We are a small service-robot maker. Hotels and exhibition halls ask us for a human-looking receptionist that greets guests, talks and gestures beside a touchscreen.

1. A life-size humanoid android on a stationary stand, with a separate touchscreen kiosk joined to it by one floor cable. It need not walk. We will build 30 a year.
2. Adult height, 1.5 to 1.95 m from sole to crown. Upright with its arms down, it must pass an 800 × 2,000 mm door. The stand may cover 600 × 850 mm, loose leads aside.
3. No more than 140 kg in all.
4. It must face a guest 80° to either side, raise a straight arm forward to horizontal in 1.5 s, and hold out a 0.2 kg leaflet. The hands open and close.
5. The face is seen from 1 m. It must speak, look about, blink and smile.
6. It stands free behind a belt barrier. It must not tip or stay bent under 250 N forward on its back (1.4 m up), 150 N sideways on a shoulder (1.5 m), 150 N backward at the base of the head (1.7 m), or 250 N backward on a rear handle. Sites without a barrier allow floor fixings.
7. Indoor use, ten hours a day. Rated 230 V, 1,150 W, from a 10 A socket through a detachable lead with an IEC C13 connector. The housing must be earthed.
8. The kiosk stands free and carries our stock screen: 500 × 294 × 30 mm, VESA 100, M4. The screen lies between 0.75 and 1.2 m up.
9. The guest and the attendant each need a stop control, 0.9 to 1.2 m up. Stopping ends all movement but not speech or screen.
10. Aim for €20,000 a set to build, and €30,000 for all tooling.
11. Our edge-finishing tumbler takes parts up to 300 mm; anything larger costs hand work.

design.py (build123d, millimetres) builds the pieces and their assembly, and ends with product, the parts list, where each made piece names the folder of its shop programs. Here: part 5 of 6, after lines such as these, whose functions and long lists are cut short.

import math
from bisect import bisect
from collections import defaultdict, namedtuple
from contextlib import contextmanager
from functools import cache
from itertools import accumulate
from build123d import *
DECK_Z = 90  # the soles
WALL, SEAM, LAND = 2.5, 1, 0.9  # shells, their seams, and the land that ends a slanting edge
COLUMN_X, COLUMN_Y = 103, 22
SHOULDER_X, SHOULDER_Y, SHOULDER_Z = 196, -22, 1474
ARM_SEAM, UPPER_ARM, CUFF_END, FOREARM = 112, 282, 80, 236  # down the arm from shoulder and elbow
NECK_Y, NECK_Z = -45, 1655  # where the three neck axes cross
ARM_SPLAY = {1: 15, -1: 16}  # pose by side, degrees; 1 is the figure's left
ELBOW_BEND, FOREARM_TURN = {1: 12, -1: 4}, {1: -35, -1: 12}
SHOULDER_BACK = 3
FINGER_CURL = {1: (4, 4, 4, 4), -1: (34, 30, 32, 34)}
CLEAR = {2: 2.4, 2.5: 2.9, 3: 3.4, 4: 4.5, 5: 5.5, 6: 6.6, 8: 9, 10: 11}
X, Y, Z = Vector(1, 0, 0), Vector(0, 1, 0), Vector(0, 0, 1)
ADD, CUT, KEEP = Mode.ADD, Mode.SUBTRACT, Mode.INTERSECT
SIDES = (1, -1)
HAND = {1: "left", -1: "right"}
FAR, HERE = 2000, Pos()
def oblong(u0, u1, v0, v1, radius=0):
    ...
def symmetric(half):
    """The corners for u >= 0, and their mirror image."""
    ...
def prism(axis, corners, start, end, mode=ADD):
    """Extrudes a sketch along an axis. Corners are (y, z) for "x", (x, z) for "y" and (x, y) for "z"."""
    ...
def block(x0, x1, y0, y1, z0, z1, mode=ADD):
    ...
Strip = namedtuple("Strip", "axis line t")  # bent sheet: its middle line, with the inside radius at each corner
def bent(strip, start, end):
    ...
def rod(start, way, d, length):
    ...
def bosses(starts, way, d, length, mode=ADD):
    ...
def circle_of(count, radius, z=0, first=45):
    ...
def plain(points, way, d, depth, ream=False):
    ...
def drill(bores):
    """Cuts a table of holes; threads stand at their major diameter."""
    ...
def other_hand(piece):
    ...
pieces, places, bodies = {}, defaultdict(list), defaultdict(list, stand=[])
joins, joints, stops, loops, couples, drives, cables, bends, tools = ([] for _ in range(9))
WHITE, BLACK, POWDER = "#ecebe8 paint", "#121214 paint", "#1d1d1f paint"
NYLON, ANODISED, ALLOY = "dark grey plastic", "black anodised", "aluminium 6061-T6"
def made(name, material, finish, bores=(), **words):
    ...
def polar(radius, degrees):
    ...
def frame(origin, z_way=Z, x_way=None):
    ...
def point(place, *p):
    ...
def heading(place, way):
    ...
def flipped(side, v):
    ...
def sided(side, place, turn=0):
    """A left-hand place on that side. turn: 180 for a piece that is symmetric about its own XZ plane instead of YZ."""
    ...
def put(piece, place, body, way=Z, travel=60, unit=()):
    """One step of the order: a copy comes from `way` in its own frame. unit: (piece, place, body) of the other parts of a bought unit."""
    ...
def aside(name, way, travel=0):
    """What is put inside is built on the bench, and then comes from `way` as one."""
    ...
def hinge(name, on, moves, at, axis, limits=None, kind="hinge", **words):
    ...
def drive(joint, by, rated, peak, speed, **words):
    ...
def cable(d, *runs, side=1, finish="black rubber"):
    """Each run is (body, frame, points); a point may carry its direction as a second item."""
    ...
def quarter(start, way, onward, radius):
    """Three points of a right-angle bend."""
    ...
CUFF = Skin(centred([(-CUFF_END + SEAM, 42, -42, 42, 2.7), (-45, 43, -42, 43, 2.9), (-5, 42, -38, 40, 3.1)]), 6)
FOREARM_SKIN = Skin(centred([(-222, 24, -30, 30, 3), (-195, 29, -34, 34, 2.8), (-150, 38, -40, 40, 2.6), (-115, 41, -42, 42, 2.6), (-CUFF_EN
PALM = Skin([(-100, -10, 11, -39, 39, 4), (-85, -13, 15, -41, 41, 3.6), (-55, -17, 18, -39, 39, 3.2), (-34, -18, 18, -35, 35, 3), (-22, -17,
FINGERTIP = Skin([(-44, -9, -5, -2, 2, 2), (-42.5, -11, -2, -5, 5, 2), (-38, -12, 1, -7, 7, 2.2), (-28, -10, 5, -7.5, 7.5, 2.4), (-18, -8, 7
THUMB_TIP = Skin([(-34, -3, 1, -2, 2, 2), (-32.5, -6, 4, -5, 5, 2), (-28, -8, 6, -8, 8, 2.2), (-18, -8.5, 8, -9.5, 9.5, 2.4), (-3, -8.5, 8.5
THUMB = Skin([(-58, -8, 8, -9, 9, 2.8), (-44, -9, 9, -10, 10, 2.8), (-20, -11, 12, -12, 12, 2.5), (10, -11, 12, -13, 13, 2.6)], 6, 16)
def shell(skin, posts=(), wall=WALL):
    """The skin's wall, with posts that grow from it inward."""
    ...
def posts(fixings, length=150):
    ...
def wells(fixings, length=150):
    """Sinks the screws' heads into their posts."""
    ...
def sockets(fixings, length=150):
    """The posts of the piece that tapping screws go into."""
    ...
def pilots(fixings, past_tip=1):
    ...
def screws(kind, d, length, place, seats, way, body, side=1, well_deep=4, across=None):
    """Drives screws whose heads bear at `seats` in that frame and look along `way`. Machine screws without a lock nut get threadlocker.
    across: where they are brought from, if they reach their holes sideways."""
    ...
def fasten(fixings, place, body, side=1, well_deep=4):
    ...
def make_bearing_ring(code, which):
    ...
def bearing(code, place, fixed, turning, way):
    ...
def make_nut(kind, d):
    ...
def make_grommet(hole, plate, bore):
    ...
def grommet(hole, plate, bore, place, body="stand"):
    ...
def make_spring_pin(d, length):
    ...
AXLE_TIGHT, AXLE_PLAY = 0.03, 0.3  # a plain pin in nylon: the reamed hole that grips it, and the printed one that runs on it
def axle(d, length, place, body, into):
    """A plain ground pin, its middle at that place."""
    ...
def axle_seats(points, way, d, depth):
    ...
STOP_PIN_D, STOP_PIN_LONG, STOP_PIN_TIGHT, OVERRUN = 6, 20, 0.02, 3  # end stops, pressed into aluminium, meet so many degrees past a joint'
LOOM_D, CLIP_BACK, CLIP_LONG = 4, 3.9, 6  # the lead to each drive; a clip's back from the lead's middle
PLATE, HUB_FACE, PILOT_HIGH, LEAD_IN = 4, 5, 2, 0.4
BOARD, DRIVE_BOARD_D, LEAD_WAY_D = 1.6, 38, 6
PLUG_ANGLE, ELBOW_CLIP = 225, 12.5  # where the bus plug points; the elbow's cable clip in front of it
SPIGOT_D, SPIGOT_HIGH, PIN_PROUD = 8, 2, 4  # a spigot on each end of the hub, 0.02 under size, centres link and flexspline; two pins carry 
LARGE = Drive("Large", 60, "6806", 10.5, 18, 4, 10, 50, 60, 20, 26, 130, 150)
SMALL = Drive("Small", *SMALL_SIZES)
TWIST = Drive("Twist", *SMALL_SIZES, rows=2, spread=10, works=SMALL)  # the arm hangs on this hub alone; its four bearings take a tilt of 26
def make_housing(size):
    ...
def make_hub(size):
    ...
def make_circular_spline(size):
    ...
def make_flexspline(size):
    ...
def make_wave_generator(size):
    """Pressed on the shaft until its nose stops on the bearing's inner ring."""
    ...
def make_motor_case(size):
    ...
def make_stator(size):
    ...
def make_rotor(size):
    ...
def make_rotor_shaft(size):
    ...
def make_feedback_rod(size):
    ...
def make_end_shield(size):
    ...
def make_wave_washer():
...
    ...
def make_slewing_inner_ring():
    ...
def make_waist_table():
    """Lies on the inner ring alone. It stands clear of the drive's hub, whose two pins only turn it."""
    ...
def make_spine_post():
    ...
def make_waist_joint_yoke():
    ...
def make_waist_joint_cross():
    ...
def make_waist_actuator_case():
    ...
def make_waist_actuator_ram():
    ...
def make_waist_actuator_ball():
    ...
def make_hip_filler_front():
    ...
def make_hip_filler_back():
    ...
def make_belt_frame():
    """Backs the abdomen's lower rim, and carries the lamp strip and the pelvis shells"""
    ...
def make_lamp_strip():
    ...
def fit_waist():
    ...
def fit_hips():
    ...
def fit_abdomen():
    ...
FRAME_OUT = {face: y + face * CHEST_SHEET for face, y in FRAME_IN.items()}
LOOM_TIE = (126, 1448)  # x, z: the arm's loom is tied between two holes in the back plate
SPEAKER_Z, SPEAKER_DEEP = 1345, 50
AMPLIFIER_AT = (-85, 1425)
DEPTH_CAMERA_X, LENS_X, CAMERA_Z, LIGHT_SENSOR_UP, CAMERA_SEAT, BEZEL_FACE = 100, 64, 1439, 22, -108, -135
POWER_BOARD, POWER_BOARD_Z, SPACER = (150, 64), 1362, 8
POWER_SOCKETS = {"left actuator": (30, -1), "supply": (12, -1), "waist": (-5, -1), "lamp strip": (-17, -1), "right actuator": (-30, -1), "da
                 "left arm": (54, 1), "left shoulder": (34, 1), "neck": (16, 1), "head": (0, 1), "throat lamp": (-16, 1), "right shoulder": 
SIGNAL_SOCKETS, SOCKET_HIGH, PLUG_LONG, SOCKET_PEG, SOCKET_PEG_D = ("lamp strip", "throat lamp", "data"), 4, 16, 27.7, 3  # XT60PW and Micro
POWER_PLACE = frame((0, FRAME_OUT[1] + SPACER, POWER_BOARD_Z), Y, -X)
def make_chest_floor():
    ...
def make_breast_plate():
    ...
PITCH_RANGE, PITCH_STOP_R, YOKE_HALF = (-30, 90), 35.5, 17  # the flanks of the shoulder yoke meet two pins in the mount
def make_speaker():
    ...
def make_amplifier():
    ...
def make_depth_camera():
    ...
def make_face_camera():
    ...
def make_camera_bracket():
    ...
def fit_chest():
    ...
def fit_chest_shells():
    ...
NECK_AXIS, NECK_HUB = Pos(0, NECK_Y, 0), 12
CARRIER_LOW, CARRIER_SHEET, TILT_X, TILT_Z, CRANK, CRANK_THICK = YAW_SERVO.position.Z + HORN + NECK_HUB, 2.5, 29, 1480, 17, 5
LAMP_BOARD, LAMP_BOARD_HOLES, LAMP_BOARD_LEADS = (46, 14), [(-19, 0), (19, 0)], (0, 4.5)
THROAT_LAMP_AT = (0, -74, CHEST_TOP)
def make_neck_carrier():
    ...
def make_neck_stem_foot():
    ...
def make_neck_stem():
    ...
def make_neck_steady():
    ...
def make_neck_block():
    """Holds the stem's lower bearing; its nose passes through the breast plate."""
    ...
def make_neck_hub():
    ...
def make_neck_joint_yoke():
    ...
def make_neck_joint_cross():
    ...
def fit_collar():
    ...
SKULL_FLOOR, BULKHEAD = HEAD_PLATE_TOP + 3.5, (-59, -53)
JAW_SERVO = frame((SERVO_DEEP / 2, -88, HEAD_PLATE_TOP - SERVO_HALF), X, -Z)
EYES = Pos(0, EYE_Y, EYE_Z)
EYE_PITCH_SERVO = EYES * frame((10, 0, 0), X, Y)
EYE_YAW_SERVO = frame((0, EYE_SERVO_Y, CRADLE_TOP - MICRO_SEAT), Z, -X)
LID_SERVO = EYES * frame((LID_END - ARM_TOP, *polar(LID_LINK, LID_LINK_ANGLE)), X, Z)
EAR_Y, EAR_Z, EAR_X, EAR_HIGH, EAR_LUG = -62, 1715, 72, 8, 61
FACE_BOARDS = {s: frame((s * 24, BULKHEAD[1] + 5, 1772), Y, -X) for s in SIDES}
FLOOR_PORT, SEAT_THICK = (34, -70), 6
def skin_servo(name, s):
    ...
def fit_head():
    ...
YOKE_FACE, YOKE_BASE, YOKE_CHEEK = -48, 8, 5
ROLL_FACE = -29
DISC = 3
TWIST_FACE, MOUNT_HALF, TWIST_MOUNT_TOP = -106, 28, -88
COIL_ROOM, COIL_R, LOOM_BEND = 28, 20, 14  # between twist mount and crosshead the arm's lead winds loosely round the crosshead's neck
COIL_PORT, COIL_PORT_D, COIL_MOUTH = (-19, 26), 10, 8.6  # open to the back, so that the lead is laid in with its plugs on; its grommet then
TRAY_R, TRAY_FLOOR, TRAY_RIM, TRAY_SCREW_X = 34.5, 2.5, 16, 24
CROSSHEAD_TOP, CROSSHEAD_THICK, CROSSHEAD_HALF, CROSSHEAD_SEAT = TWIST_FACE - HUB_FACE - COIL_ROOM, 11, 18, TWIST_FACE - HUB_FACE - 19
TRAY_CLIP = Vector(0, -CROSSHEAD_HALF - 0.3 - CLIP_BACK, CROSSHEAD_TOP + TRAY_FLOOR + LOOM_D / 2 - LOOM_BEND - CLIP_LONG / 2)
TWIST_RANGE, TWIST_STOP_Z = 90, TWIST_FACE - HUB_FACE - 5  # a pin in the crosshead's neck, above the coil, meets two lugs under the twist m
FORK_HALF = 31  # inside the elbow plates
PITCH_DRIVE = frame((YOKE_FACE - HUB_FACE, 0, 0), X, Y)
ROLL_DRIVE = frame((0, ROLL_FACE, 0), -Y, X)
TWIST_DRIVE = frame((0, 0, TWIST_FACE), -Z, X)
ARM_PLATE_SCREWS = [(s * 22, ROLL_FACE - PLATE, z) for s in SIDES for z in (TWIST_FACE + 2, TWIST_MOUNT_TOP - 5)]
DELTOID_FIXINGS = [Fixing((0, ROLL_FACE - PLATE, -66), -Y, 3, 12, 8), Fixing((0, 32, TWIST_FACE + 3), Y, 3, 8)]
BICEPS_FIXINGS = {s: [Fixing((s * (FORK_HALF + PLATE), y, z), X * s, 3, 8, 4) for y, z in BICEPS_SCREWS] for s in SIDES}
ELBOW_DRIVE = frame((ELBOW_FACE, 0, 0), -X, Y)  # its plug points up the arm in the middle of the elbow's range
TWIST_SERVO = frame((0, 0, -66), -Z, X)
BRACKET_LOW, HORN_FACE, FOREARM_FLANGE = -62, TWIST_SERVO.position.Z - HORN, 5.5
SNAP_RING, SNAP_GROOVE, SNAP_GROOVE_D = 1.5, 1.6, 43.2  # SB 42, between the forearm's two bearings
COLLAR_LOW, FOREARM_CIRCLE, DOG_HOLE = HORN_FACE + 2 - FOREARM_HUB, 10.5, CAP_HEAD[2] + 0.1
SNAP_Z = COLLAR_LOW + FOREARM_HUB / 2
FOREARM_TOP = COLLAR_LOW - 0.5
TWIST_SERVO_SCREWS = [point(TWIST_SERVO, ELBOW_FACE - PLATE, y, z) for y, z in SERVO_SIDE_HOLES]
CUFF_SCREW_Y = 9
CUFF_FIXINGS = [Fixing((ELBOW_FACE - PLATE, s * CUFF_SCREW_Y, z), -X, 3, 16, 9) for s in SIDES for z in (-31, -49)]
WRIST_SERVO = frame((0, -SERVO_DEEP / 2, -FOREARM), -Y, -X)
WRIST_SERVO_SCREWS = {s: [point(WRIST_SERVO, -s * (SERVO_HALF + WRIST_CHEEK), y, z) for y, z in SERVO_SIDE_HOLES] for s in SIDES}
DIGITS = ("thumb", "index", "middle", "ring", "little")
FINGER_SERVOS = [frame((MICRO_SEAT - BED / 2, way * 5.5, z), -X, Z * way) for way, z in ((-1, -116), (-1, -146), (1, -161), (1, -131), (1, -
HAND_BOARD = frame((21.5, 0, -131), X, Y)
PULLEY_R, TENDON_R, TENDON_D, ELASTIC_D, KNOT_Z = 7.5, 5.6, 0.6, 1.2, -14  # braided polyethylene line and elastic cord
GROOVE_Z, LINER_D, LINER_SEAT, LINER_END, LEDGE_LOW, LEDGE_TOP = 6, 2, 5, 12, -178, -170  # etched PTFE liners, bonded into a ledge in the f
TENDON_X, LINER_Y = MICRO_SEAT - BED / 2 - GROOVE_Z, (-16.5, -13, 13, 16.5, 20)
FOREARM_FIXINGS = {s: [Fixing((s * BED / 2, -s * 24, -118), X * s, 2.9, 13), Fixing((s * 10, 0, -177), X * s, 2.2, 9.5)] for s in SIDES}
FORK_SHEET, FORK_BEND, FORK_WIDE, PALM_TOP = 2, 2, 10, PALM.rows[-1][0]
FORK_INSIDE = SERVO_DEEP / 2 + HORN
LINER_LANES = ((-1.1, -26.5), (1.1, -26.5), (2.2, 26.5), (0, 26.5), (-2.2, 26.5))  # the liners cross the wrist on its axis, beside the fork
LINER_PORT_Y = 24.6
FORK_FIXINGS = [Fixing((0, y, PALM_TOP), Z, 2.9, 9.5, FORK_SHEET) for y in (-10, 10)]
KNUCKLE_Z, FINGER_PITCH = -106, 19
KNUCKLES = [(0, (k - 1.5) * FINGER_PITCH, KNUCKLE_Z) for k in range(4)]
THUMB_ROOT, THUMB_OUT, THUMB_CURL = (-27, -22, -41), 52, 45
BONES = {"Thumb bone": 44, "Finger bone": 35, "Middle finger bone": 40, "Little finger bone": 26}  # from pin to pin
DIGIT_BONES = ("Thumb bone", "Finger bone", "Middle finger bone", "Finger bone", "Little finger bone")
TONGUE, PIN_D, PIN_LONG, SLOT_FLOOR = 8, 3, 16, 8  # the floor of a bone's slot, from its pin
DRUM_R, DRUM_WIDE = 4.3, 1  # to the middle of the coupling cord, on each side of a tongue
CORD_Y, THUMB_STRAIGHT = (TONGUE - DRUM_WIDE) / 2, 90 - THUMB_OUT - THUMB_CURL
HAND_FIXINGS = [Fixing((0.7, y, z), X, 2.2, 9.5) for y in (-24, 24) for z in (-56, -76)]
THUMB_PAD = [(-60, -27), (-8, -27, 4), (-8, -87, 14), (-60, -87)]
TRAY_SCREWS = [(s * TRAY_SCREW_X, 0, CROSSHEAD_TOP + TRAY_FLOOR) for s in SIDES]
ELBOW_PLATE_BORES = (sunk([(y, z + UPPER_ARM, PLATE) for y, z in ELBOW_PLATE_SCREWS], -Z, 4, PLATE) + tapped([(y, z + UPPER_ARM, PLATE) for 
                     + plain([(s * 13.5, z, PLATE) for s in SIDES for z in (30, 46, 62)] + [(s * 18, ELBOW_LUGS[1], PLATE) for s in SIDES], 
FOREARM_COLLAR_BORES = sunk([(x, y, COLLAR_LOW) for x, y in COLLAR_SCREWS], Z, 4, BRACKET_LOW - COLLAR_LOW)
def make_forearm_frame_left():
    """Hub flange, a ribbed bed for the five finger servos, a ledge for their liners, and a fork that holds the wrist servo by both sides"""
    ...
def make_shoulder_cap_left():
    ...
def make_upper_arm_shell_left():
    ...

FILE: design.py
@made("Elbow cuff left", "PA12", BLACK)
def make_elbow_cuff_left():
    with BuildPart() as part:
        shell(CUFF, posts(CUFF_FIXINGS))
        prism("x", [(-60, -36), (-10, -25, 30), (24, -9, 10), (60, -9), (60, 10), (-60, 10)], -60, 60, CUT)
        wells(CUFF_FIXINGS)
        bosses([(-30, s * CUFF_SCREW_Y, -66) for s in SIDES], -X, 8, 20, CUT)
    return part.part


@made("Forearm shell left", "PA12", WHITE)
def make_forearm_shell_left():
    """Inner and outer half are alike."""
    with BuildPart() as part:
        shell(FOREARM_SKIN, posts(FOREARM_FIXINGS[1]))
        block(-60, SEAM / 2, -60, 60, -300, 0, CUT)
        prism("x", symmetric([(24, -226), (13, -217, 8)]), 0, 60, CUT)
        wells(FOREARM_FIXINGS[1])
    return part.part


FORK_BORES = ([b for s in SIDES for b in plain([(p.X, s * (FORK_INSIDE + FORK_SHEET), p.Y) for p in circle_of(4, HORN_CIRCLE)], -Y * s, CLEAR[2], FORK_SHEET)]
              + plain([f.foot for f in FORK_FIXINGS], Z, CLEAR[3], FORK_SHEET))


FORK_MIDDLE = FORK_INSIDE + FORK_SHEET / 2
WRIST_FORK = Strip("x", [(-FORK_MIDDLE, FORK_WIDE), *[(s * FORK_MIDDLE, PALM_TOP + FORK_SHEET / 2, FORK_BEND) for s in (-1, 1)], (FORK_MIDDLE, FORK_WIDE)], FORK_SHEET)


@made("Wrist fork", "aluminium 5052-H32", "aluminium")
def make_wrist_fork():
    with BuildPart() as part:
        bent(WRIST_FORK, -FORK_WIDE, FORK_WIDE)
        prism("y", symmetric([(FORK_WIDE, PALM_TOP), (FORK_WIDE, FORK_WIDE, FORK_WIDE - 2)]), -30, 30, KEEP)
        drill(FORK_BORES)
    return part.part


def tongue(place, reach, straight=0):
    """A hinge's middle leaf, round at its pin so that the tendons run over it; it reaches along z.

    Two noses meet the floor of the bone's slot when the joint is straight. Each side is a drum for the coupling cord, which is bonded in the cross hole."""
    r, root, web = TENDON_R - TENDON_D, math.copysign(1, reach), TONGUE / 2 - DRUM_WIDE
    with BuildPart() as noses:
        for s in SIDES:
            prism("y", [(-2, 0), (r, 0), (r, -root * SLOT_FLOOR), (1.5, -root * SLOT_FLOOR)], *sorted((s * 0.9, s * web)))
    with BuildPart() as leaf:
        prism("y", [(-r, reach), (-r, -root * r, r), (r, -root * r, r), (r, reach)], -web, web)
        block(-r, r, -TONGUE / 2, TONGUE / 2, root * (DRUM_R + 1.2), reach)
        bosses([(0, -TONGUE / 2, 0)], Y, 2 * DRUM_R - TENDON_D, TONGUE)
        add(Rot(0, straight, 0) * noses.part)
        bosses([(0, -TONGUE / 2, root * (DRUM_R + 0.45))], Y, 1.2, TONGUE, CUT)
    add(place * leaf.part)


def tongue_seats(*centres):
    """Each is reamed from the nearer edge of the hand."""
    return [b for p in map(Vector, centres) for way in [Y if p.Y < 0 else -Y] for b in axle_seats([p - way * TONGUE / 2], way, PIN_D, TONGUE)]


def cord_run(length, side):
    """Where one strand of the coupling cord leaves the first drum and meets the second, on its other face."""
    x, z = polar(DRUM_R, math.degrees(math.asin(2 * DRUM_R / length)))
    return Vector(side * x, side * CORD_Y, -z), Vector(-side * x, side * CORD_Y, z - length)


def tendon_ways(places_, start, length):
    add([place * rod((s * TENDON_R, 0, start), Z, 1.6, length) for place in places_ for s in SIDES], mode=CUT)


def liner_seats(places_):
    add([place * rod((-TENDON_R, 0, LINER_END), Z, LINER_D + 0.3, LINER_SEAT + 1) for place in places_], mode=CUT)


def palm_wall(inner_posts):
    with BuildPart() as room:
        add(PALM.body(WALL))
        block(-30, 30, -50, 50, -89, PALM_TOP - 3, KEEP)
        add(inner_posts, mode=CUT)
    add(PALM.body())
    add(room.part, mode=CUT)


@made("Palm left", "PA12", WHITE)
def make_palm_left():
    with BuildPart() as part:
        palm_wall(sockets(HAND_FIXINGS[2:]))
        block(6, 30, -50, 50, -87.3, -26.7, CUT)
        prism("x", THUMB_PAD, -30, 1, CUT)
        add(sockets(FORK_FIXINGS, 10))
        prism("y", [(-20, KNUCKLE_Z + 12), (0, KNUCKLE_Z + 8.6), (20, KNUCKLE_Z + 8.6), (20, -120), (-20, -120)], -50, 50, CUT)
        for knuckle in KNUCKLES:
            tongue(Pos(knuckle), 11)
        drill(tongue_seats(*KNUCKLES))
        tendon_ways([Pos(k) for k in KNUCKLES], 6, 15)
        liner_seats([Pos(k) for k in KNUCKLES])
        for s in SIDES:
            prism("z", oblong(-3.8, 3.8, s * LINER_PORT_Y - 1.5, s * LINER_PORT_Y + 1.5, 1.4), PALM_TOP - 4, PALM_TOP, CUT)
        pilots(HAND_FIXINGS[2:] + FORK_FIXINGS)
        bosses([(-8, y, z) for y, z in ((17, -32), (12, -48), (14, -76))], -X, 2.5, 20, CUT)
    return part.part


THUMB_PLACE = Pos(THUMB_ROOT) * Rot(0, 90, 0) * Rot(0, 0, 180)


@made("Thumb pad left", "PA12", "#2a2a2d paint")
def make_thumb_pad_left():
    with BuildPart() as part:
        palm_wall(sockets(HAND_FIXINGS[:2]))
        prism("x", [(y - 0.3, z + (0.3 if z < -50 else -0.3), *r) for y, z, *r in THUMB_PAD], -30, 0.7, KEEP)
        tongue(THUMB_PLACE, 13, THUMB_STRAIGHT)
        drill(tongue_seats(THUMB_ROOT))
        add(THUMB_PLACE * rod((-TENDON_R, 0, LINER_END + LINER_SEAT), -Z, 5, LINER_SEAT + 1))
        tendon_ways([THUMB_PLACE], 6, 10)
        liner_seats([THUMB_PLACE])
        pilots(HAND_FIXINGS[:2])
    return part.part


@made("Hand back", "PA12", WHITE)
def make_hand_back():
    with BuildPart() as part:
        shell(PALM, posts(HAND_FIXINGS))
        prism("z", [(6.3, -50), (6.3, -29), (0, -29), (0, 29), (6.3, 29), (6.3, 50), (30, 50), (30, -50)], -87, -27, KEEP)
        block(-1, 6.3, -50, 50, -45, -20, CUT)
        wells(HAND_FIXINGS)
    return part.part


def forks(length, radius):
    """Rounds both ends of a finger bone about its pins, slots them, and bores the ways for tendon, elastic and coupling cord."""
    prism("y", [(-radius, radius, radius), (radius, radius, radius), (radius, -2), (radius + 4, -12), (radius + 4, 12 - length), (radius, 2 - length), (radius, -length - radius, radius),
                (-radius, -length - radius, radius), (-radius, 2 - length), (-radius - 4, 12 - length), (-radius - 4, -12), (-radius, -2)], -20, 20, KEEP)
    for z0, z1 in ((-SLOT_FLOOR, 12), (-length - 12, SLOT_FLOOR - length)):
        block(-20, 20, -TONGUE / 2 - 0.25, TONGUE / 2 + 0.25, z0, z1, CUT)
    bosses([(0, -20, 0), (0, -20, -length)], Y, PIN_D + AXLE_PLAY, 40, CUT)
    tendon_ways([Pos()], -length, length)
    add([rod(a, b - a, 1.3, (b - a).length) for a, b in (cord_run(length, s) for s in SIDES)], mode=CUT)


def finger_bone(length):
    with BuildPart() as part:
        prism("z", oblong(-8, 8, -8.25, 8.25, 5.5), -length - 9, 9)
        forks(length, 7.5)
    return part.part


@made("Finger bone", "PA12", WHITE)
def make_finger_bone():
    return finger_bone(BONES["Finger bone"])


@made("Middle finger bone", "PA12", WHITE)
def make_middle_finger_bone():
    return finger_bone(BONES["Middle finger bone"])


@made("Little finger bone", "PA12", WHITE)
def make_little_finger_bone():
    return finger_bone(BONES["Little finger bone"])


@made("Thumb bone", "PA12", "#2a2a2d paint")
def make_thumb_bone():
    with BuildPart() as part:
        add(THUMB.body())
        forks(BONES["Thumb bone"], 7.5)
    return part.part


def tip(skin):
    add(skin.body())
    prism("y", [(-12, -10.5), (0, -8.2), (6, -8.2), (12, -4), (12, 0), (-12, 0)], -12, 12, CUT)
    tongue(Pos(), -11)
    drill(tongue_seats((0, 0, 0)))
    tendon_ways([Pos()], KNOT_Z, 8)
    for s in SIDES:  # pockets for the knots
        bosses([(s * 4, 0, KNOT_Z)], X * s, 3, 10, CUT)


@made("Fingertip", "PA12", WHITE)
def make_fingertip():
    with BuildPart() as part:
        tip(FINGERTIP)
    return part.part


@made("Thumb tip", "PA12", WHITE)
def make_thumb_tip():
    with BuildPart() as part:
        tip(THUMB_TIP)
        bosses([(0, -12, -21)], Y, 2, 24, CUT)
    return part.part


@made("Forearm frame right", "PA12", NYLON)
def make_forearm_frame_right():
    return other_hand(make_forearm_frame_left())


@made("Shoulder cap right", "PA12", WHITE)
def make_shoulder_cap_right():
    return other_hand(make_shoulder_cap_left())


@made("Upper arm shell right", "PA12", WHITE)
def make_upper_arm_shell_right():
    return other_hand(make_upper_arm_shell_left())


@made("Elbow cuff right", "PA12", BLACK)
def make_elbow_cuff_right():
    return other_hand(make_elbow_cuff_left())


@made("Forearm shell right", "PA12", WHITE)
def make_forearm_shell_right():
    return other_hand(make_forearm_shell_left())


@made("Palm right", "PA12", WHITE)
def make_palm_right():
    return other_hand(make_palm_left())


@made("Thumb pad right", "PA12", "#2a2a2d paint")
def make_thumb_pad_right():
    return other_hand(make_thumb_pad_left())


def fit_hand(s, elbow, wrist, servos):
    """Five digits of two bones. A tendon from each pulley closes a digit, and a stretched elastic cord along its back opens it against its stops.

    A crossed cord between equal drums on palm and tip turns the second joint as far as the first, both ways and under load."""
    h = HAND[s]
    hand, forearm = f"{h} hand", f"{h} forearm"
    palm = put(f"Palm {h}", sided(s, wrist), hand)
    tools.append({"on": palm, "at": list(flipped(s, point(wrist, -30, 0, -90))), "payload_kg": 0.2})  # gestures; a leaflet at most
    pad = put(f"Thumb pad {h}", sided(s, wrist), hand, -X * s)
    put("Hand back", sided(s, wrist, 180), hand, X)
    fasten(HAND_FIXINGS, wrist, hand, s)
    roots = [THUMB_PLACE * Rot(0, THUMB_STRAIGHT, 0), *map(Pos, KNUCKLES)]
    for k, (digit, root, curl) in enumerate(zip(DIGITS, roots, (THUMB_CURL, *FINGER_CURL[s]))):
        name, length = f"{h} {digit}", BONES[DIGIT_BONES[k]]
        first = wrist * root * Rot(0, curl, 0)
        second = first * Pos(0, 0, -length) * Rot(0, curl, 0)
        turn = sided(s, first, 180)
        with aside(name, heading(turn, -Z), 30):
            bone = put(DIGIT_BONES[k], turn, name)
            end = put("Fingertip" if k else "Thumb tip", sided(s, second, 180), f"{name} tip", -Z, 30)
            axle(PIN_D, PIN_LONG, sided(s, second * Rot(90, 0, 0)), f"{name} tip", end)
        hinge(name, hand, name, turn.position, heading(turn, Y), [-curl, 80 - curl])
        hinge(f"{name} tip", name, f"{name} tip", sided(s, second).position, heading(turn, Y), [-curl, 80 - curl])
        stops.extend({"joint": joint, "at": -curl, "between": [bone, other]} for joint, other in ((name, palm if k else pad), (f"{name} tip", end)))
        spool, (lane_x, lane_y) = FINGER_SERVOS[k].position, LINER_LANES[k]
        out, port_y = math.copysign(1, spool.Y), math.copysign(LINER_PORT_Y, lane_y)
        hinge(f"{name} pulley", forearm, f"{name} pulley", flipped(s, point(elbow, spool)), heading(sided(s, elbow), X * out), [-2 * curl, 2 * (80 - curl)])
        couples.append({"follows": f"{name} pulley", "drive": name, "ratio": 2, "cable": True})  # the mean of a stroke of 21
        couples.append({"follows": f"{name} tip", "drive": name, "ratio": 1, "cable": True})
        for way in SIDES:
            y = way * s * CORD_Y
            leaves, meets = (Vector(p.X, y, p.Z) for p in cord_run(length, way))
            cable(TENDON_D, (hand, wrist * root, quarter((0, y, DRUM_R), X * way, -Z, DRUM_R)[:2 + (way > 0)]), (name, first, [(p, meets - leaves) for p in (leaves, meets)]),
                  (f"{name} tip", second, quarter((-way * DRUM_R, y, 0), -Z, X * way, DRUM_R)[way > 0:]), side=s)
        drive(name, servos[k], 0.3, 0.4, 80)
        guide = root if k else THUMB_PLACE
        in_palm = lambda x, *levels: [(point(guide, x, 0, z), heading(guide, -Z)) for z in levels]
        in_digit = lambda x: [(name, first, [((x, 0, z), -Z) for z in (-7, 7 - length)]), (f"{name} tip", second, [((x, 0, z), -Z) for z in (-7, KNOT_Z)])]
        liner = [(forearm, elbow, [((TENDON_X, LINER_Y[k], z), -Z) for z in (LEDGE_LOW + LINER_SEAT, LEDGE_LOW - 1)] + [(lane_x - 1, port_y, -218), ((lane_x, lane_y, -FOREARM + 3), -Z)]),
                 (hand, wrist, [(lane_x, lane_y, -9), ((lane_x, port_y, PALM_TOP - 1), -Z), (-4, root.position.Y * 1.1, -58) if k else (-2, -22.5, -33),
                                *in_palm(-TENDON_R, LINER_END + LINER_SEAT, LINER_END)])]
        cable(LINER_D, *liner, side=s, finish="white plastic")
        cable(TENDON_D, (f"{name} pulley", elbow, [(TENDON_X, spool.Y + out * PULLEY_R, spool.Z)]), (forearm, elbow, [(TENDON_X, LINER_Y[k], LEDGE_TOP)]), *liner,
              (hand, wrist, in_palm(-TENDON_R, 7)), *in_digit(-TENDON_R), side=s, finish="white plastic")
        cable(ELASTIC_D, (hand, wrist, in_palm(TENDON_R, 16, 7)), *in_digit(TENDON_R), side=s)
    axle(PIN_D, 20, sided(s, wrist * frame(THUMB_ROOT, -Y)), hand, pad)
    for way in SIDES:
        axle(PIN_D, 35, sided(s, wrist * frame((0, way * FINGER_PITCH, KNUCKLE_Z), Y * way)), hand, palm)
    put("Wrist fork", sided(s, wrist), hand)
    fasten(FORK_FIXINGS, wrist, hand, s)


def fit_forearm(s, elbow):
    h = HAND[s]
    cuff, forearm, hand = f"{h} cuff", f"{h} forearm", f"{h} hand"
    down = flipped(s, heading(elbow, -Z))
    screws("Cap", 2, 3, elbow * Rot(0, 0, FOREARM_TURN[s]), circle_of(4, HORN_CIRCLE, HORN_FACE, 0), -Z, forearm, s)
    with aside(f"{h} forearm bearing", down, 30):
        level = lambda z: sided(s, elbow * Pos(0, 0, z))
        holder = put("Forearm collar", sided(s, elbow, 180), cuff)
        joins.append([put("Snap ring", level(SNAP_Z), cuff, -Z, 20), holder, "snap"])
        pairs = [bearing("6806", level(z), cuff, forearm, way) for z, way in ((COLLAR_LOW, -Z), (SNAP_Z + SNAP_RING / 2, Z))]
        hub = put("Forearm hub", level(COLLAR_LOW) * Rot(0, 0, s * FOREARM_TURN[s]), forearm)
    joins.extend(join for outer, inner in pairs for join in ([outer, holder, "press"], [inner, hub, "glue"]))
    screws("Sunk", 4, 30, elbow, [b.at for b in FOREARM_COLLAR_BORES], -Z, cuff, s)
    put(f"Elbow cuff {h}", sided(s, elbow), cuff, -Z, 90)
    fasten(CUFF_FIXINGS, elbow, cuff, s)
    elbow = elbow * Rot(0, 0, FOREARM_TURN[s])
    wrist = elbow * Pos(0, 0, -FOREARM)
    put(f"Forearm frame {h}", sided(s, elbow), forearm, -Z)
    for way in SIDES:
        screws("Button", 4, 12, elbow, [p for p in circle_of(4, FOREARM_CIRCLE, FOREARM_TOP - FOREARM_FLANGE) if p.X * way > 0], -Z, forearm, s, 1, X * way * 40)
    servos = []
    for digit, seat in zip(DIGITS, FINGER_SERVOS):
        name, place = f"{h} {digit} pulley", sided(s, elbow * seat)
        servos.append(fit_micro(place, forearm, name))
        fit_on_horn("Tendon pulley", place, name, 20)
    fit_servo_board(sided(s, elbow * HAND_BOARD), forearm)
    servo = fit_servo(sided(s, elbow * WRIST_SERVO), forearm, hand, Y)
    for way in SIDES:
        screws("Sunk", 2.5, 10, elbow, WRIST_SERVO_SCREWS[way], X * way, forearm, s)
    hinge(f"{h} wrist", forearm, hand, sided(s, wrist).position, heading(sided(s, wrist), Y * s), [-30, 30])
    drive(f"{h} wrist", servo, SERVO_RATED, SERVO_STALL, 150)
    with aside(hand, down, 50):
        fit_hand(s, elbow, wrist, servos)
    for way in SIDES:
        screws("Cap", 2, 5, wrist, [(p.X, way * (FORK_INSIDE + FORK_SHEET), p.Y) for p in circle_of(4, HORN_CIRCLE)], Y * way, hand, s)
    for way in SIDES:
        put(f"Forearm shell {h}", sided(s, elbow * Rot(0, 0, 90 - 90 * way)), forearm, X * s, 50)
        fasten(FOREARM_FIXINGS[way], elbow, forearm, s)


def arm_frames(s):
    root = Pos(SHOULDER_X, SHOULDER_Y, SHOULDER_Z)
    yoke = root * Rot(SHOULDER_BACK, 0, 0)
    upper = yoke * Rot(0, -ARM_SPLAY[s], 0)
    return root, yoke, upper, upper * Pos(0, 0, -UPPER_ARM) * Rot(-ELBOW_BEND[s], 0, 0)

def fit_arm(s):
    h = HAND[s]
    yoke_body, shoulder, arm, cuff, forearm = (f"{h} {link}" for link in ("yoke", "shoulder", "upper arm", "cuff", "forearm"))
    root, yoke, upper, elbow = arm_frames(s)
    centre = sided(s, root).position
    hinge(f"{h} shoulder pitch", "chest", yoke_body, centre, -X, [end + SHOULDER_BACK for end in PITCH_RANGE])
    hinge(f"{h} shoulder roll", yoke_body, shoulder, centre, heading(yoke, -Y * s), [-10 - ARM_SPLAY[s], 75 - ARM_SPLAY[s]])
    hinge(f"{h} arm twist", shoulder, arm, centre, heading(sided(s, upper), Z * s), [-TWIST_RANGE, TWIST_RANGE])
    hinge(f"{h} elbow", arm, cuff, sided(s, elbow).position, heading(sided(s, elbow), -X), [-ELBOW_BEND[s], 100 - ELBOW_BEND[s]])
    hinge(f"{h} forearm twist", cuff, forearm, sided(s, elbow).position, heading(sided(s, elbow), Z * s), [-90 - FOREARM_TURN[s], 90 - FOREARM_TURN[s]])
    put("Shoulder yoke", sided(s, yoke) * Rot(0, 90 - 90 * s, 0), yoke_body, X)
    screws("Sunk", 4, 16, yoke * PITCH_DRIVE, LARGE.hub_holes(HUB_FACE + YOKE_BASE), Z, yoke_body, s)
    with aside(f"{h} arm", [heading(yoke, Y * (PIN_PROUD + 0.5)), X * s * 120]):
        put("Twist mount", sided(s, upper), shoulder)
        grommet(COIL_PORT_D, TWIST_MOUNT_TOP - TWIST_FACE + PLATE, LOOM_D, sided(s, upper * Pos(*COIL_PORT, TWIST_MOUNT_TOP)), shoulder)
        fit_drive(f"{h} arm twist", TWIST, sided(s, upper * TWIST_DRIVE, 90), shoulder, arm, 120, sided(s, upper * TWIST_DRIVE))
        screws("Sunk", 3, 10, upper * TWIST_DRIVE, SMALL.mounts(PLATE), Z, shoulder, s)
        put("Arm plate", sided(s, upper * ROLL_DRIVE), shoulder)
        screws("Sunk", 4, 12, upper, ARM_PLATE_SCREWS, -Y, shoulder, s)
        fit_drive(f"{h} shoulder roll", LARGE, sided(s, upper * ROLL_DRIVE, 90), shoulder, yoke_body, 90, sided(s, yoke * ROLL_DRIVE))
        screws("Sunk", 3, 10, upper * ROLL_DRIVE, LARGE.mounts(PLATE), Z, shoulder, s)
        with aside(f"{h} crosshead", flipped(s, heading(upper, -Z)), 60):
            crosshead = put("Crosshead", sided(s, upper), arm)
            put("Loom tray", sided(s, upper), arm)
            screws("Sunk", 3, 8, upper, TRAY_SCREWS, Z, arm, s)
            axle(STOP_PIN_D, STOP_PIN_LONG, sided(s, upper * frame((0, -(SPIGOT_D + STOP_PIN_LONG) / 2, TWIST_STOP_Z), -Y)), arm, crosshead)
        screws("Cap", 3, 25, upper, SMALL.hub_holes(CROSSHEAD_SEAT), -Z, arm, s)
        plates = {way: upper * frame((way * FORK_HALF, 0, -UPPER_ARM), X * way, Y * way) for way in SIDES}
        put("Elbow hub plate", sided(s, plates[-1]), arm)
        screws("Sunk", 4, 12, plates[-1], [b.at for b in ELBOW_PLATE_BORES[:2]], Z, arm, s)
        with aside(f"{h} elbow", flipped(s, heading(upper, X)), 80):
            put("Forearm bracket", sided(s, elbow, 180), cuff)
            fit_drive(f"{h} elbow", SMALL, sided(s, elbow * ELBOW_DRIVE, 90), cuff, arm, 120, sided(s, plates[-1] * Pos(0, 0, -HUB_FACE)), "Elbow drive cap")
            screws("Sunk", 3, 10, elbow * ELBOW_DRIVE, SMALL.mounts(PLATE), Z, cuff, s)
            drive(f"{h} forearm twist", fit_servo(sided(s, elbow * TWIST_SERVO), cuff, forearm, Z, sided(s, elbow * Rot(0, 0, FOREARM_TURN[s] + 45) * TWIST_SERVO)), SERVO_RATED, SERVO_STALL, 150)
            screws("Sunk", 2.5, 20, elbow, TWIST_SERVO_SCREWS, -X, cuff, s)
        screws("Sunk", 3, 10, plates[-1], SMALL.hub_holes(PLATE), Z, arm, s)
        put("Elbow pivot plate", sided(s, plates[1]), arm)
        screws("Sunk", 4, 12, plates[1], [b.at for b in ELBOW_PLATE_BORES[:2]], Z, arm, s)
        fit_forearm(s, elbow)
        put(f"Upper arm shell {h}", sided(s, upper), arm, X * s, 90)
        put("Upper arm panel", sided(s, upper, 180), arm, -X)
        fasten(BICEPS_FIXINGS[1] + BICEPS_FIXINGS[-1], upper, arm, s)
    disc = yoke * ROLL_DRIVE * Pos(0, 0, HUB_FACE + YOKE_CHEEK)
    put("Shoulder disc", sided(s, disc), yoke_body)
    screws("Sunk", 4, 16, disc, LARGE.hub_holes(DISC), Z, yoke_body, s)
    put(f"Shoulder cap {h}", sided(s, upper), shoulder, X * s, 100)
    fasten(DELTOID_FIXINGS, upper, shoulder, s)


# ---------------------------------------------------------------- wiring
def from_board(socket):
    """The first points of a lead that leaves the power board: straight through its plug."""
    x, edge = POWER_SOCKETS[socket]
    return [(point(POWER_PLACE, -x, edge * (POWER_BOARD[1] / 2 + out), BOARD + SOCKET_HIGH), Z * edge) for out in (0, PLUG_LONG)]


def over_board(socket):
    """The first points of a lead that turns forward over the board's upper edge, through the back plate's window."""
    mouth, plug = from_board(socket)
    return [mouth, *quarter(*plug, -Y, LOOM_BEND)]


def to_board(socket, x):
    """The last points of a lead that comes up between back plate and rib band at x."""
    return [*[((x, FRAME_OUT[1] + 9, z), Z) for z in (BAND_LOW, BAND_TOP)], *[(p, Z) for p, _ in from_board(socket)[::-1]]]


def to_servo_board(place, spot):
    return [point(place, spot[0] * 1.1, spot[1], BOARD + 6), point(place, *spot, BOARD + 1)]


def to_servo_bus(place, spot):
    return [point(place, spot[0], math.copysign(SERVO_BOARD[1] / 2 + out, spot[1]), BOARD + high) for out, high in ((7, 2), (0, 1.5))]


def still(d, *points, **words):
    cable(d, ("stand", HERE, points), **words)


def wire_platform():
    x, y, z = INLET_AT
    terminal, earth = lambda dx, dz: ((x + dx, y - INLET_DEEP, z + dz), -Y), "#9bbf2a plastic"
    still(7, ((x + SOCKET_X, y + CONNECTOR_LONG, z), Y), (x - 20, y + 100, 80), (30, 636, 6), (-50, 640, 6), (PLUG_AT, -X))
    still(7, terminal(-12, 0), (90, 460, 152), (84, 428, 180), (66, 394, 200), (42, 372, 189), ((34, 366, 163), -Z))
    still(7, terminal(0, 6), ((139, 457, z + 6), X))
    still(3, *quarter(*terminal(12, -6), -Z, 12), *quarter(Vector(EARTH_STUD) + (0, 24, 14), -Z, -Y, 12), finish=earth)
    # The cover's earth lead is 480 long, and hangs in a loop behind the computer: the cover stands beside the housing with it on.
    still(3, (point(COVER_STUD, 0, 12, 2), -X), (-38, 497, 268), (-56, 497, 190), (-32, 497, 122), (28, 498, 116), (54, 502, 168), (32, 507, 222), ((-10, 513, 208), -Z),
          (point(PANEL_STUD, 0, 12, 2), X), finish=earth)
    still(9, (59, 360, 135), (74, 360, 135))
    still(5, (139, 448, 120), (60, 448, 120))
    still(STOP_LEAD_D, ((92, 340, 152), -Y), ((*DECK_PORTS[-1], 116), -Z), ((*DECK_PORTS[-1], DECK_Z), -Z))  # on in the right leg's harness
    still(3, *quarter((FAN_X + 40, 506, FAN_Z), X, -Y, 12), ((FAN_X + 52, 477, FAN_Z), -Y))
    y, z = HOSE_PORT
    contact = lambda place, u, v: point(place, u, v, -HOSE_SOCKET_DEEP)
    still(10, ((-140, 464, z - 4), -X), (contact(HOSE_PLACE, -4, 4), Y / 2 - X))
    still(STOP_LEAD_D, ((108, 412, 170), Z), (106, 440, 196), (90, 476, 182), (50, 488, 162), (-110, 488, 150), (contact(HOSE_PLACE, 3, -8), -X))
    in_plug = [(0, 0, HOSE_SEAT), (0, 0, HOSE_PLUG_LONG + 2)]
    cable(HOSE_D, ("stand", HOSE_PLACE, [(p, Z) for p in in_plug]),
          ("stand", HERE, [(-308, 425, 88), (-300, 300, 28), (-272, 150, 18), (-274, -40, 18), (-268, -165, 18), (-205, -228, 18), (-125, -258, 18), (-15, -350, 18), (58, -484, 18)]),
          ("stand", KIOSK, [(0, 190, 30)]), ("stand", KIOSK * KIOSK_PORT, [(p, -Z) for p in in_plug[::-1]]))
    middle, under = POST_FRONT + POST_DEEP / 2, -SCREEN_DEEP - POST_DEEP / 2
    to_stop = [*[(point(STOP_LEAD_PORT, p), heading(STOP_LEAD_PORT, way)) for p, way in (*quarter((-20, 0, -26), X, Z, 20), (Z * 4, Z))], (78, 112, 914), (122, 150, 950),
               (point(SHELF, 0, 0, -2 * SHELF_SHEET), Z), (point(KIOSK_STOP, 0, 0, -STOP_DEEP), Z)]
    to_microphone = [Vector(MICROPHONE_AT) + p for p in ((-8, 48, -46), (-46, 76, -52), (-78, 80, -22), (-70, 70, 13), (*polar(MICROPHONE_R, 135), 22))]  # a bow to the socket in its rim
    for x, d, end in ((-7, 8, quarter(point(SCREEN, -7, -122, under), heading(SCREEN, Y), heading(SCREEN, Z), POST_DEEP / 2)[1:]),
                      (2, 4, [point(SCREEN, 0, 60, under + 2), point(SCREEN, 0, POST_END + 8, under + 2), *to_microphone]),
                      (9, STOP_LEAD_D, to_stop)):
        cable(d, ("stand", KIOSK, [*quarter(contact(KIOSK_PORT, x, 0), -Y, Z, 28), ((x, middle, 200), Z), ((x, middle, 760), Z), (point(SCREEN, x, -122, under), heading(SCREEN, Y)), *end]))


def wire_trunk():
    starts = {1: [(115, 340, 140), (115, 314, 130)], -1: [(45, 411, 215), (60, 366, 192), (78, 322, 168)]}
    # Each lead that crosses the waist lies in a loose bow inside the abdomen, for yaw, pitch and roll together.
    bows = {1: [(93, 7, 1085), (88, -22, 1122), (86, -32, 1162)], -1: [(-93, 7, 1085), (-72, -12, 1120), (-30, -54, 1146)]}
    ends = {1: [(85, -8, 1198), (64, 32, 1213), (26, 41, 1230), *to_board("supply", 12)], -1: [(-14, -80, 1200), (-72, -74, 1300), (-88, -72, 1370), (-92, -72, 1405)]}
    for s in SIDES:
        x, y = DECK_PORTS[s]
        leg = [(COLUMN_X, 75, 48), ((COLUMN_X, COLUMN_Y, 78), Z), ((COLUMN_X, COLUMN_Y, 200), Z), (96, 12, 900), ((95, 11, 958), Z), ((95, 11, 1010), Z), (95, 15, 1042)]
        cable(HARNESS_D, ("stand", HERE, [*starts[s], ((x, y, 100), -Z), ((x, y, 75), -Z), (x + 20 * s, y - 50, 48), *[(flipped(s, p[0]), p[1]) if len(p) == 2 else flipped(s, p) for p in leg], *bows[s]]),
              ("chest", HERE, ends[s]))
        cable(LOOM_D, (f"{HAND[s]} waist actuator", WAIST, [((s * (TABLE_HALF - 10), STRUT_Y, 1190), -X * s), (s * 16, STRUT_Y - 3, 1190), (s * 4, STRUT_Y - 14, 1206)]),
              ("chest", HERE, [(s * 11, 5, 1224), (s * 28, 25, 1238), *to_board(f"{HAND[s]} actuator", s * 22)]))
    still(STOP_LEAD_D, ((-95, 13, 1032), Z), (-92, 19, 1047), (-81, 35, 1054), (-55, 48, 1051), *quarter((12, 54, 1045), X, -Z, 20), *quarter((32, 54, 1025), -Z, -X, 20)[1:])  # with slack to draw the shell off
    cable(4, ("chest", HERE, [*ends[-1][:0:-1], (-78, -58, 1245), (-82, -30, 1232), (-78, 5, 1232), (-62, 30, 1236), *to_board("data", -43)]))
    cable(LOOM_D, ("stand", WAIST_DRIVE, [drive_plug(LARGE), drive_plug(LARGE, 18)]), ("stand", HERE, [(42, 17, 985), (59, 20, 1012), (WAIST_PORT, Z), (62, 40, 1085), (30, 46, 1108), (-14, 44, 1122), (-24, 40, 1165)]),
          ("chest", HERE, [(0, 40, 1225), *to_board("waist", -4)]))
    cable(3, ("stand", Pos(LAMP_STRIP_AT), [(*LAMP_STRIP_SOCKET, BOARD), (-72, 4, 18), (-80, 55, 70), (-78, 110, 90)]), ("chest", HERE, [(-40, 44, 1195), (-17, 42, 1230), *to_board("lamp strip", -14)]))
    hub_x, hub_y = AMPLIFIER_AT[0] + 24, FRAME_OUT[-1] - 9
    for d, points in ((4, [(DEPTH_CAMERA_X, CAMERA_SEAT, 1476), (97, -90, 1480), (81, -77, 1486), (63, -76, 1468), (60, -76, 1438), (38, hub_y, 1424), (-35, hub_y, 1424), (hub_x, hub_y, 1426)]),
                      (3, [(LENS_X - 10, CAMERA_SEAT - 4, CAMERA_Z), (36, -106, 1428), (-30, -78, 1416), (hub_x, hub_y, 1416)]),
                      (3, [(-25, hub_y, SPEAKER_Z), (-62, hub_y, 1362), (-76, hub_y, 1405)]),
                      (2.5, [*from_board("throat lamp"), (-26, 34, 1440), (-48, 12, 1480), (-52, -30, 1512), (-36, -56, 1522), (-12, -68, 1524), Vector(THROAT_LAMP_AT) + (*LAMP_BOARD_LEADS, BOARD)]),
                      (4, [*over_board("neck"), (22, -2, 1410), ((24, NECK_Y + SERVO_HALF, 1394), -Y)])):
        cable(d, ("chest", HERE, points))


def wire_head():
    for s in SIDES:
        cable(3, ("chest", NECK_AXIS, [(6 + 8 * s, SERVO_HALF, 1405), (s * 20, 40, 1404), (s * 22, 66, 1416), (s * 20, 72, 1440)]),  # a loose loop of 145, of which full yaw takes 90
              ("neck", NECK_AXIS, [(s * 25, 40, 1455), ((s * TILT_X, SERVO_DEEP / 2, 1454), -Y)]))
    cable(LOOM_D, ("chest", HERE, [*from_board("head"), (12, 54, 1436), (38, 54, 1458), (36, 36, 1480), (10, 18, 1490), (0, 10, 1520)]),  # a loose bow, for the head turned and bowed
          ("neck", HERE, [(0, -1, 1590), (0, -2, 1640)]),
          ("head", HERE, [(0, -3, 1685), (24, -30, 1718), *to_servo_bus(FACE_BOARDS[1], SERVO_BUS_SOCKETS[1])]))
    left, right = (to_servo_bus(FACE_BOARDS[s], SERVO_BUS_SOCKETS[0]) for s in SIDES)
    cable(3, ("head", HERE, [*left[::-1], (-7, -38, 1815), *right]))
    front, rear, (port_x, port_y) = BULKHEAD[0] - 4, BULKHEAD[1] + 6, FLOOR_PORT
    cable(3, ("head", HERE, [(-8, JAW_SERVO.position.Y + SERVO_NOSE, 1668), (-18, -68, 1670), (-port_x + 2, port_y + 2, 1682), (-port_x + 3, port_y + 2, 1694), (-20, front, 1704), (-20, rear, 1708), (-18, -42, 1722),
                             *to_servo_bus(FACE_BOARDS[-1], SERVO_BUS_SOCKETS[1])]))
    for s in SIDES:
        tail = lambda name: [point(skin_servo(name, s)[0], 0, -11, -MICRO_DEEP - out) for out in (0, 6)]
        window = lambda x, z: [(s * x, front, z), (s * x, rear, z)]
        leads = [(tail("inner brow") + window(2, 1782) + [(s * 3, -38, 1783)], 0), (tail("outer brow") + [(s * 20, -72, 1777)] + window(2, 1777) + [(s * 3, -38, 1777)], 1),
                 (tail("cheek") + window(10, 1704) + [(s * 6, -36, 1740)], 2),
                 (tail("lip corner") + [(s * (port_x + 2), port_y - 2, z) for z in (1682, 1694)] + window(14, 1708) + [(s * 36, -34, 1735)], 3)]
        if s > 0:
            leads.append(([point(LID_SERVO, 0, -11, -MICRO_DEEP - out) for out in (0, 8)] + window(2, 1764) + [(12, -32, 1766)], 4))
        else:
            leads.append(([point(EYE_PITCH_SERVO, 0, -14, -MICRO_DEEP), (-18, -122, 1711), (-14, -111, 1707), (-12, -98, 1697), (-12, -75, 1696)] + window(6, 1702) + [(-30, -30, 1740)], 4))
        sockets_ = sorted(SERVO_SOCKETS, key=lambda p: (-s * p[0], -s * p[0] * p[1]))
        for points, k in leads:
            cable(1.2, ("head", HERE, points + to_servo_board(FACE_BOARDS[s], sockets_[k])))
        ear = [(s * x, EAR_Y - 5, EAR_Z) for x in (EAR_X, 58)] + [(s * 50, EAR_Y - 7, EAR_Z), (s * 30, EAR_Y - 5, EAR_Z + 2)] + window(21, 1720)
        cable(1.5, ("head", HERE, ear + [(-24, -28, 1750)] + to_servo_board(FACE_BOARDS[-1], SERVO_SOCKETS[5])))
    cable(1.2, ("eye cradle", EYES * EYE_YAW_SERVO, [(0, -MICRO_TAIL - out, -20) for out in (0, 10)]),
          ("head", HERE, [(0, front, 1716), (0, rear, 1720), (26, -28, 1750), *to_servo_board(FACE_BOARDS[1], SERVO_SOCKETS[0])]))


def wire_arm(s):
    h = HAND[s]
    root, yoke, upper, elbow = arm_frames(s)
    lower = elbow * Rot(0, 0, FOREARM_TURN[s])
    yoke_body, shoulder, arm, cuff, forearm = (f"{h} {link}" for link in ("yoke", "shoulder", "upper arm", "cuff", "forearm"))
    plug = lambda place, size, reach: [point(place, drive_plug(size, r)) for r in (reach, 0)]
    board = lambda socket, start: [(flipped(s, p), way) for p, way in start(f"{h} {socket}")]
    hand_board = lambda spot, entry=to_servo_board: entry(HAND_BOARD, (s * spot[0], spot[1]))
    cable(LOOM_D, ("chest", HERE, [*board("shoulder", over_board), (50, -10, 1420), (70, -44, 1424), *plug(root * PITCH_DRIVE, LARGE, 18)]), side=s)
    # The arm's loom is made up on the bench: one trunk, with a crimped branch and a plug for each drive.
    # It is tied to the back plate and, on the roll axis, to that drive's cap. The loop between is 105 long; the ends of the ranges take 95.
    behind = ROLL_FACE - LARGE.end + 2.7
    fork, port = Vector(-17, 28, -66), Vector(*COIL_PORT, TWIST_MOUNT_TOP)
    cable(5, ("chest", HERE, [*board("arm", from_board), (61, 41, 1427), (80, 38, 1437), (Vector(LOOM_TIE[0], FRAME_OUT[1] + 2.7, LOOM_TIE[1]), X + Z / 4), (151, 31, 1458)]),
          (yoke_body, yoke, [(-38, 46, 10)]), (shoulder, upper, [(-14, behind, 20), ((0, behind, 0), -Z), ((-2, behind, -28), -Z), fork]), side=s)
    cable(3, (shoulder, upper, [fork, (-21, 33, -38), *plug(ROLL_DRIVE, LARGE, 14)]), side=s)
    cable(3, (shoulder, upper, [fork, (-24, 26, -53), (-23, 23, -42), *plug(TWIST_DRIVE, TWIST, 5)]), side=s)
    # A loose turn and a quarter in the tray: the arm's twist winds it in to radius 17 or out to 30.
    high, low = TWIST_FACE - PLATE - 1.5 - LOOM_BEND, CROSSHEAD_TOP + TRAY_FLOOR + LOOM_D / 2
    inward = (Vector(-COIL_R, 0) - COIL_PORT).normalized()
    coil = [*quarter((*COIL_PORT, high + LOOM_BEND), -Z, inward, LOOM_BEND),
            *[(*polar(COIL_R + (2 * LOOM_BEND - COIL_R) * (k / 8) ** 3, 180 + 45 * k), high + (low - high) * k / 8) for k in range(8)],
            *quarter((-2 * LOOM_BEND, TRAY_CLIP.Y + LOOM_BEND, low), -Y, X, LOOM_BEND)[:2], *quarter((-LOOM_BEND, TRAY_CLIP.Y, low), X, -Z, LOOM_BEND), (TRAY_CLIP - Z * CLIP_LONG / 2, -Z)]
    # Between the clips on tray and elbow drive the lead bows inside the shell: it is 147 long, and the bent elbow takes 130.
    to_plug = heading(ELBOW_DRIVE, drive_plug(SMALL) - drive_plug(SMALL, 1))
    cable(LOOM_D, (shoulder, upper, [fork, (port + Z * 4, -Z), *coil[:7]]), (arm, upper, [*coil[7:], (-5, -11, -174), (-8, 9, -190), (-7, 11, -208), (-5, 4, -217), (13, -22, -230)]),
          (cuff, elbow, [(p, to_plug) for p in plug(ELBOW_DRIVE, SMALL, ELBOW_CLIP + CLIP_LONG / 2)]), side=s)
    round_cap = [point(ELBOW_DRIVE, drive_plug(SMALL, reach).rotate(Axis.Z, turn) + Z * reach / 4) for reach, turn in ((0, 0), (7, 10), (15, 34), (12, 64), *[(10.5, 90 + 25 * k) for k in range(4)])]
    cable(3, (cuff, elbow, [*round_cap, *quarter((SERVO_HALF + 11, 15, -38), -Z, -X, 11)]), side=s)
    cable(3, (cuff, elbow, [*quarter((SERVO_HALF, 2, -53), X, -Y, 11), (26, -17, -50), (27, -20, -42), (28, -17, -34), (29, -6, -30), (31, 5, -35), (32, 8, -45), (32, 8, -58)]),  # a loose loop of 140, of which full twist takes 70
          (forearm, lower, [(29, s * 7, COLLAR_LOW + 4), *hand_board(SERVO_BUS_SOCKETS[0], to_servo_bus)]), side=s)
    cable(3, (forearm, lower, [*hand_board(SERVO_BUS_SOCKETS[1], to_servo_bus)[::-1], (23, 7, -172), (12, 9, -182), (8, 8, SERVO_TAIL - FOREARM)]), side=s)
    for seat, spot in zip(FINGER_SERVOS, [SERVO_SOCKETS[k] for k in (5, 2, 3, 1, 0)]):
        y, z = point(seat, 0, -5.5, 0).Y, seat.position.Z
        edge = point(HAND_BOARD, math.copysign(SERVO_BOARD[0] / 2 + 2, s * spot[0]), spot[1] / 2 * (abs(spot[1]) > 10), 0)
        cable(1.2, (forearm, lower, [(15.5, y, z), (19.5, edge.Y * 0.3, (z + edge.Z) / 2), (19.6, edge.Y * 0.75, edge.Z), edge, edge + (4, -edge.Y / 10, 0), hand_board(spot)[1]]), side=s)


# ---------------------------------------------------------------- the whole, in the order of assembly
fit_platform()
for hand_side in SIDES:
    fit_column(hand_side)
fit_waist()
fit_hips()
fit_chest()
for hand_side in SIDES:
    fit_leg_shells(hand_side)
fit_abdomen()
fit_chest_shells()
fit_collar()
for hand_side in SIDES:
    fit_arm(hand_side)
fit_head()
kiosk_foot = fit_kiosk()
wire_platform()
wire_trunk()
wire_head()
for hand_side in SIDES:
    wire_arm(hand_side)

greet = {"waist yaw": -10, "neck yaw": -34, "eye yaw": -15, "right shoulder pitch": 45, "right shoulder roll": 22, "right elbow": 88, "right forearm twist": -60,
         "left lip corner": 8, "right lip corner": 8, **{f"right {digit}": -28 for digit in DIGITS}}
wave = {"right arm twist": 25, "right wrist": 25, "neck roll": -5, "waist roll": 3, "jaw": 8, "left inner brow": 8, "right inner brow": 8}
wave_back = {"right arm twist": -15, "right wrist": -20, "neck roll": 0, "jaw": 0, "blink": 30}
offer = {**dict.fromkeys([*greet, *wave, *wave_back], 0), "waist yaw": 8, "waist pitch": 2.5, "neck yaw": 20, "neck pitch": 7, "eye pitch": 12, "jaw": 5,
         "left shoulder pitch": 32, "left shoulder roll": 8, "left arm twist": 15, "left elbow": 50, "left forearm twist": 85, "left wrist": -15, **{f"left {digit}": 15 for digit in DIGITS[1:]}}

if __name__ == "__main__":
    assembly = Compound(children=[
        *[place * make_deck() for place in places["Deck"]],  # Deck
        *[place * make_foot_socket() for place in places["Foot socket"]],  # Foot socket
        *[place * make_skirt() for place in places["Skirt"]],  # Skirt
        *[place * make_hoop() for place in places["Hoop"]],  # Hoop
        *[place * make_housing_cheek_left() for place in places["Housing cheek left"]],  # Housing cheek left
        *[place * make_housing_cheek_right() for place in places["Housing cheek right"]],  # Housing cheek right
        *[place * make_levelling_foot() for place in places["Levelling foot"]],  # Levelling foot
        *[place * make_nut("Plain", 10) for place in places["Plain nut M10"]],  # Plain nut M10
        *[place * make_grommet(20, 10, 9) for place in places["Grommet 20x10x9"]],  # Grommet 20x10x9
        *[place * make_hose_socket() for place in places["Hose socket"]],  # Hose socket
        *[place * make_hose_plug() for place in places["Hose plug"]],  # Hose plug
        *[place * make_rear_panel() for place in places["Rear panel"]],  # Rear panel
        *[place * make_power_supply() for place in places["Power supply"]],  # Power supply
        *[place * make_computer() for place in places["Computer"]],  # Computer
        *[place * make_safety_relay() for place in places["Safety relay"]],  # Safety relay
        *[place * make_logic_supply() for place in places["Logic supply"]],  # Logic supply
        *[place * make_earth_tag() for place in places["Earth tag"]],  # Earth tag
        *[place * make_housing_cover() for place in places["Housing cover"]],  # Housing cover
        *[place * make_fan() for place in places["Fan"]],  # Fan
        *[place * make_nut("Lock", 4) for place in places["Lock nut M4"]],  # Lock nut M4
        *[place * make_mains_inlet() for place in places["Mains inlet"]],  # Mains inlet
        *[place * make_stop_button() for place in places["Stop button"]],  # Stop button
        *[place * make_stop_button_nut() for place in places["Stop button nut"]],  # Stop button nut
        *[place * make_mains_connector() for place in places["Mains connector"]],  # Mains connector
        *[place * make_mains_plug() for place in places["Mains plug"]],  # Mains plug
        *[place * make_leg_flange() for place in places["Leg flange"]],  # Leg flange
        *[place * make_leg_column() for place in places["Leg column"]],  # Leg column
        *[place * make_crush_tube() for place in places["Crush tube"]],  # Crush tube
        *[place * make_foot_cover_left() for place in places["Foot cover left"]],  # Foot cover left
        *[place * make_heel_cover_left() for place in places["Heel cover left"]],  # Heel cover left
        *[place * make_foot_cover_right() for place in places["Foot cover right"]],  # Foot cover right
        *[place * make_heel_cover_right() for place in places["Heel cover right"]],  # Heel cover right
        *[place * make_pelvis_bridge() for place in places["Pelvis bridge"]],  # Pelvis bridge
        *[place * make_pelvis_stiffener() for place in places["Pelvis stiffener"]],  # Pelvis stiffener
        *[place * make_grommet(20, 4, 15) for place in places["Grommet 20x4x15"]],  # Grommet 20x4x15
        *[place * make_housing(LARGE) for place in places["Large housing"]],  # Large housing
        *[place * make_bearing_ring("6806", "outer") for place in places["Bearing 6806 outer ring"]],  # Bearing 6806 outer ring
        *[place * make_bearing_ring("6806", "inner") for place in places["Bearing 6806 inner ring"]],  # Bearing 6806 inner ring
        *[place * make_hub(LARGE) for place in places["Large hub"]],  # Large hub
        *[place * make_spring_pin(4, 10) for place in places["Spring pin 4x10"]],  # Spring pin 4x10
        *[place * make_feedback_rod(LARGE) for place in places["Large feedback rod"]],  # Large feedback rod
        *[place * make_encoder_magnet() for place in places["Encoder magnet"]],  # Encoder magnet
        *[place * make_flexspline(LARGE) for place in places["Large flexspline"]],  # Large flexspline
        *[place * make_circular_spline(LARGE) for place in places["Large circular spline"]],  # Large circular spline
        *[place * make_motor_case(LARGE) for place in places["Large motor case"]],  # Large motor case
        *[place * make_bearing_ring("MR126", "outer") for place in places["Bearing MR126 outer ring"]],  # Bearing MR126 outer ring
        *[place * make_bearing_ring("MR126", "inner") for place in places["Bearing MR126 inner ring"]],  # Bearing MR126 inner ring
        *[place * make_stator(LARGE) for place in places["Large stator"]],  # Large stator
        *[place * make_rotor_shaft(LARGE) for place in places["Large rotor shaft"]],  # Large rotor shaft
        *[place * make_rotor(LARGE) for place in places["Large rotor"]],  # Large rotor
        *[place * make_wave_generator(LARGE) for place in places["Large wave generator"]],  # Large wave generator
        *[place * make_wave_washer() for place in places["Wave washer"]],  # Wave washer
        *[place * make_end_shield(LARGE) for place in places["Large end shield"]],  # Large end shield
        *[place * make_drive_board() for place in places["Drive board"]],  # Drive board
        *[place * make_drive_cap(LARGE) for place in places["Large drive cap"]],  # Large drive cap
        *[place * make_slewing_outer_ring() for place in places["Slewing outer ring"]],  # Slewing outer ring
        *[place * make_slewing_inner_ring() for place in places["Slewing inner ring"]],  # Slewing inner ring
        *[place * make_waist_table() for place in places["Waist table"]],  # Waist table
        *[place * make_spine_post() for place in places["Spine post"]],  # Spine post
        *[place * make_nut("Lock", 8) for place in places["Lock nut M8"]],  # Lock nut M8
        *[place * make_waist_joint_yoke() for place in places["Waist joint yoke"]],  # Waist joint yoke
        *[place * make_waist_joint_cross() for place in places["Waist joint cross"]],  # Waist joint cross
        *[place * make_spring_pin(6, 40) for place in places["Spring pin 6x40"]],  # Spring pin 6x40
        *[place * make_chest_floor() for place in places["Chest floor"]],  # Chest floor
        *[place * make_waist_actuator_case() for place in places["Waist actuator case"]],  # Waist actuator case
        *[place * make_waist_actuator_ram() for place in places["Waist actuator ram"]],  # Waist actuator ram
        *[place * make_waist_actuator_ball() for place in places["Waist actuator ball"]],  # Waist actuator ball
        *[place * make_hip_filler_front() for place in places["Hip filler front"]],  # Hip filler front
        *[place * make_hip_filler_back() for place in places["Hip filler back"]],  # Hip filler back
        *[place * make_belt_frame() for place in places["Belt frame"]],  # Belt frame
        *[place * make_lamp_strip() for place in places["Lamp strip"]],  # Lamp strip
        *[place * make_breast_plate() for place in places["Breast plate"]],  # Breast plate
        *[place * make_speaker() for place in places["Speaker"]],  # Speaker
        *[place * make_amplifier() for place in places["Amplifier"]],  # Amplifier
        *[place * make_camera_bracket() for place in places["Camera bracket"]],  # Camera bracket
        *[place * make_depth_camera() for place in places["Depth camera"]],  # Depth camera
        *[place * make_face_camera() for place in places["Face camera"]],  # Face camera
        *[place * make_bus_servo_case() for place in places["Bus servo case"]],  # Bus servo case
        *[place * make_bus_servo_horn() for place in places["Bus servo horn"]],  # Bus servo horn

        *[place * make_neck_block() for place in places["Neck block"]],  # Neck block
        *[place * make_bearing_ring("6705", "outer") for place in places["Bearing 6705 outer ring"]],  # Bearing 6705 outer ring
        *[place * make_bearing_ring("6705", "inner") for place in places["Bearing 6705 inner ring"]],  # Bearing 6705 inner ring
        *[place * make_neck_hub() for place in places["Neck hub"]],  # Neck hub
        *[place * make_neck_carrier() for place in places["Neck carrier"]],  # Neck carrier
        *[place * make_neck_stem_foot() for place in places["Neck stem foot"]],  # Neck stem foot
        *[place * make_neck_steady() for place in places["Neck steady"]],  # Neck steady
        *[place * make_bearing_ring("6801", "outer") for place in places["Bearing 6801 outer ring"]],  # Bearing 6801 outer ring
        *[place * make_bearing_ring("6801", "inner") for place in places["Bearing 6801 inner ring"]],  # Bearing 6801 inner ring
        *[place * make_neck_stem() for place in places["Neck stem"]],  # Neck stem
        *[place * make_spring_pin(3, 12) for place in places["Spring pin 3x12"]],  # Spring pin 3x12
        *[place * make_neck_joint_yoke() for place in places["Neck joint yoke"]],  # Neck joint yoke
        *[place * make_neck_joint_cross() for place in places["Neck joint cross"]],  # Neck joint cross
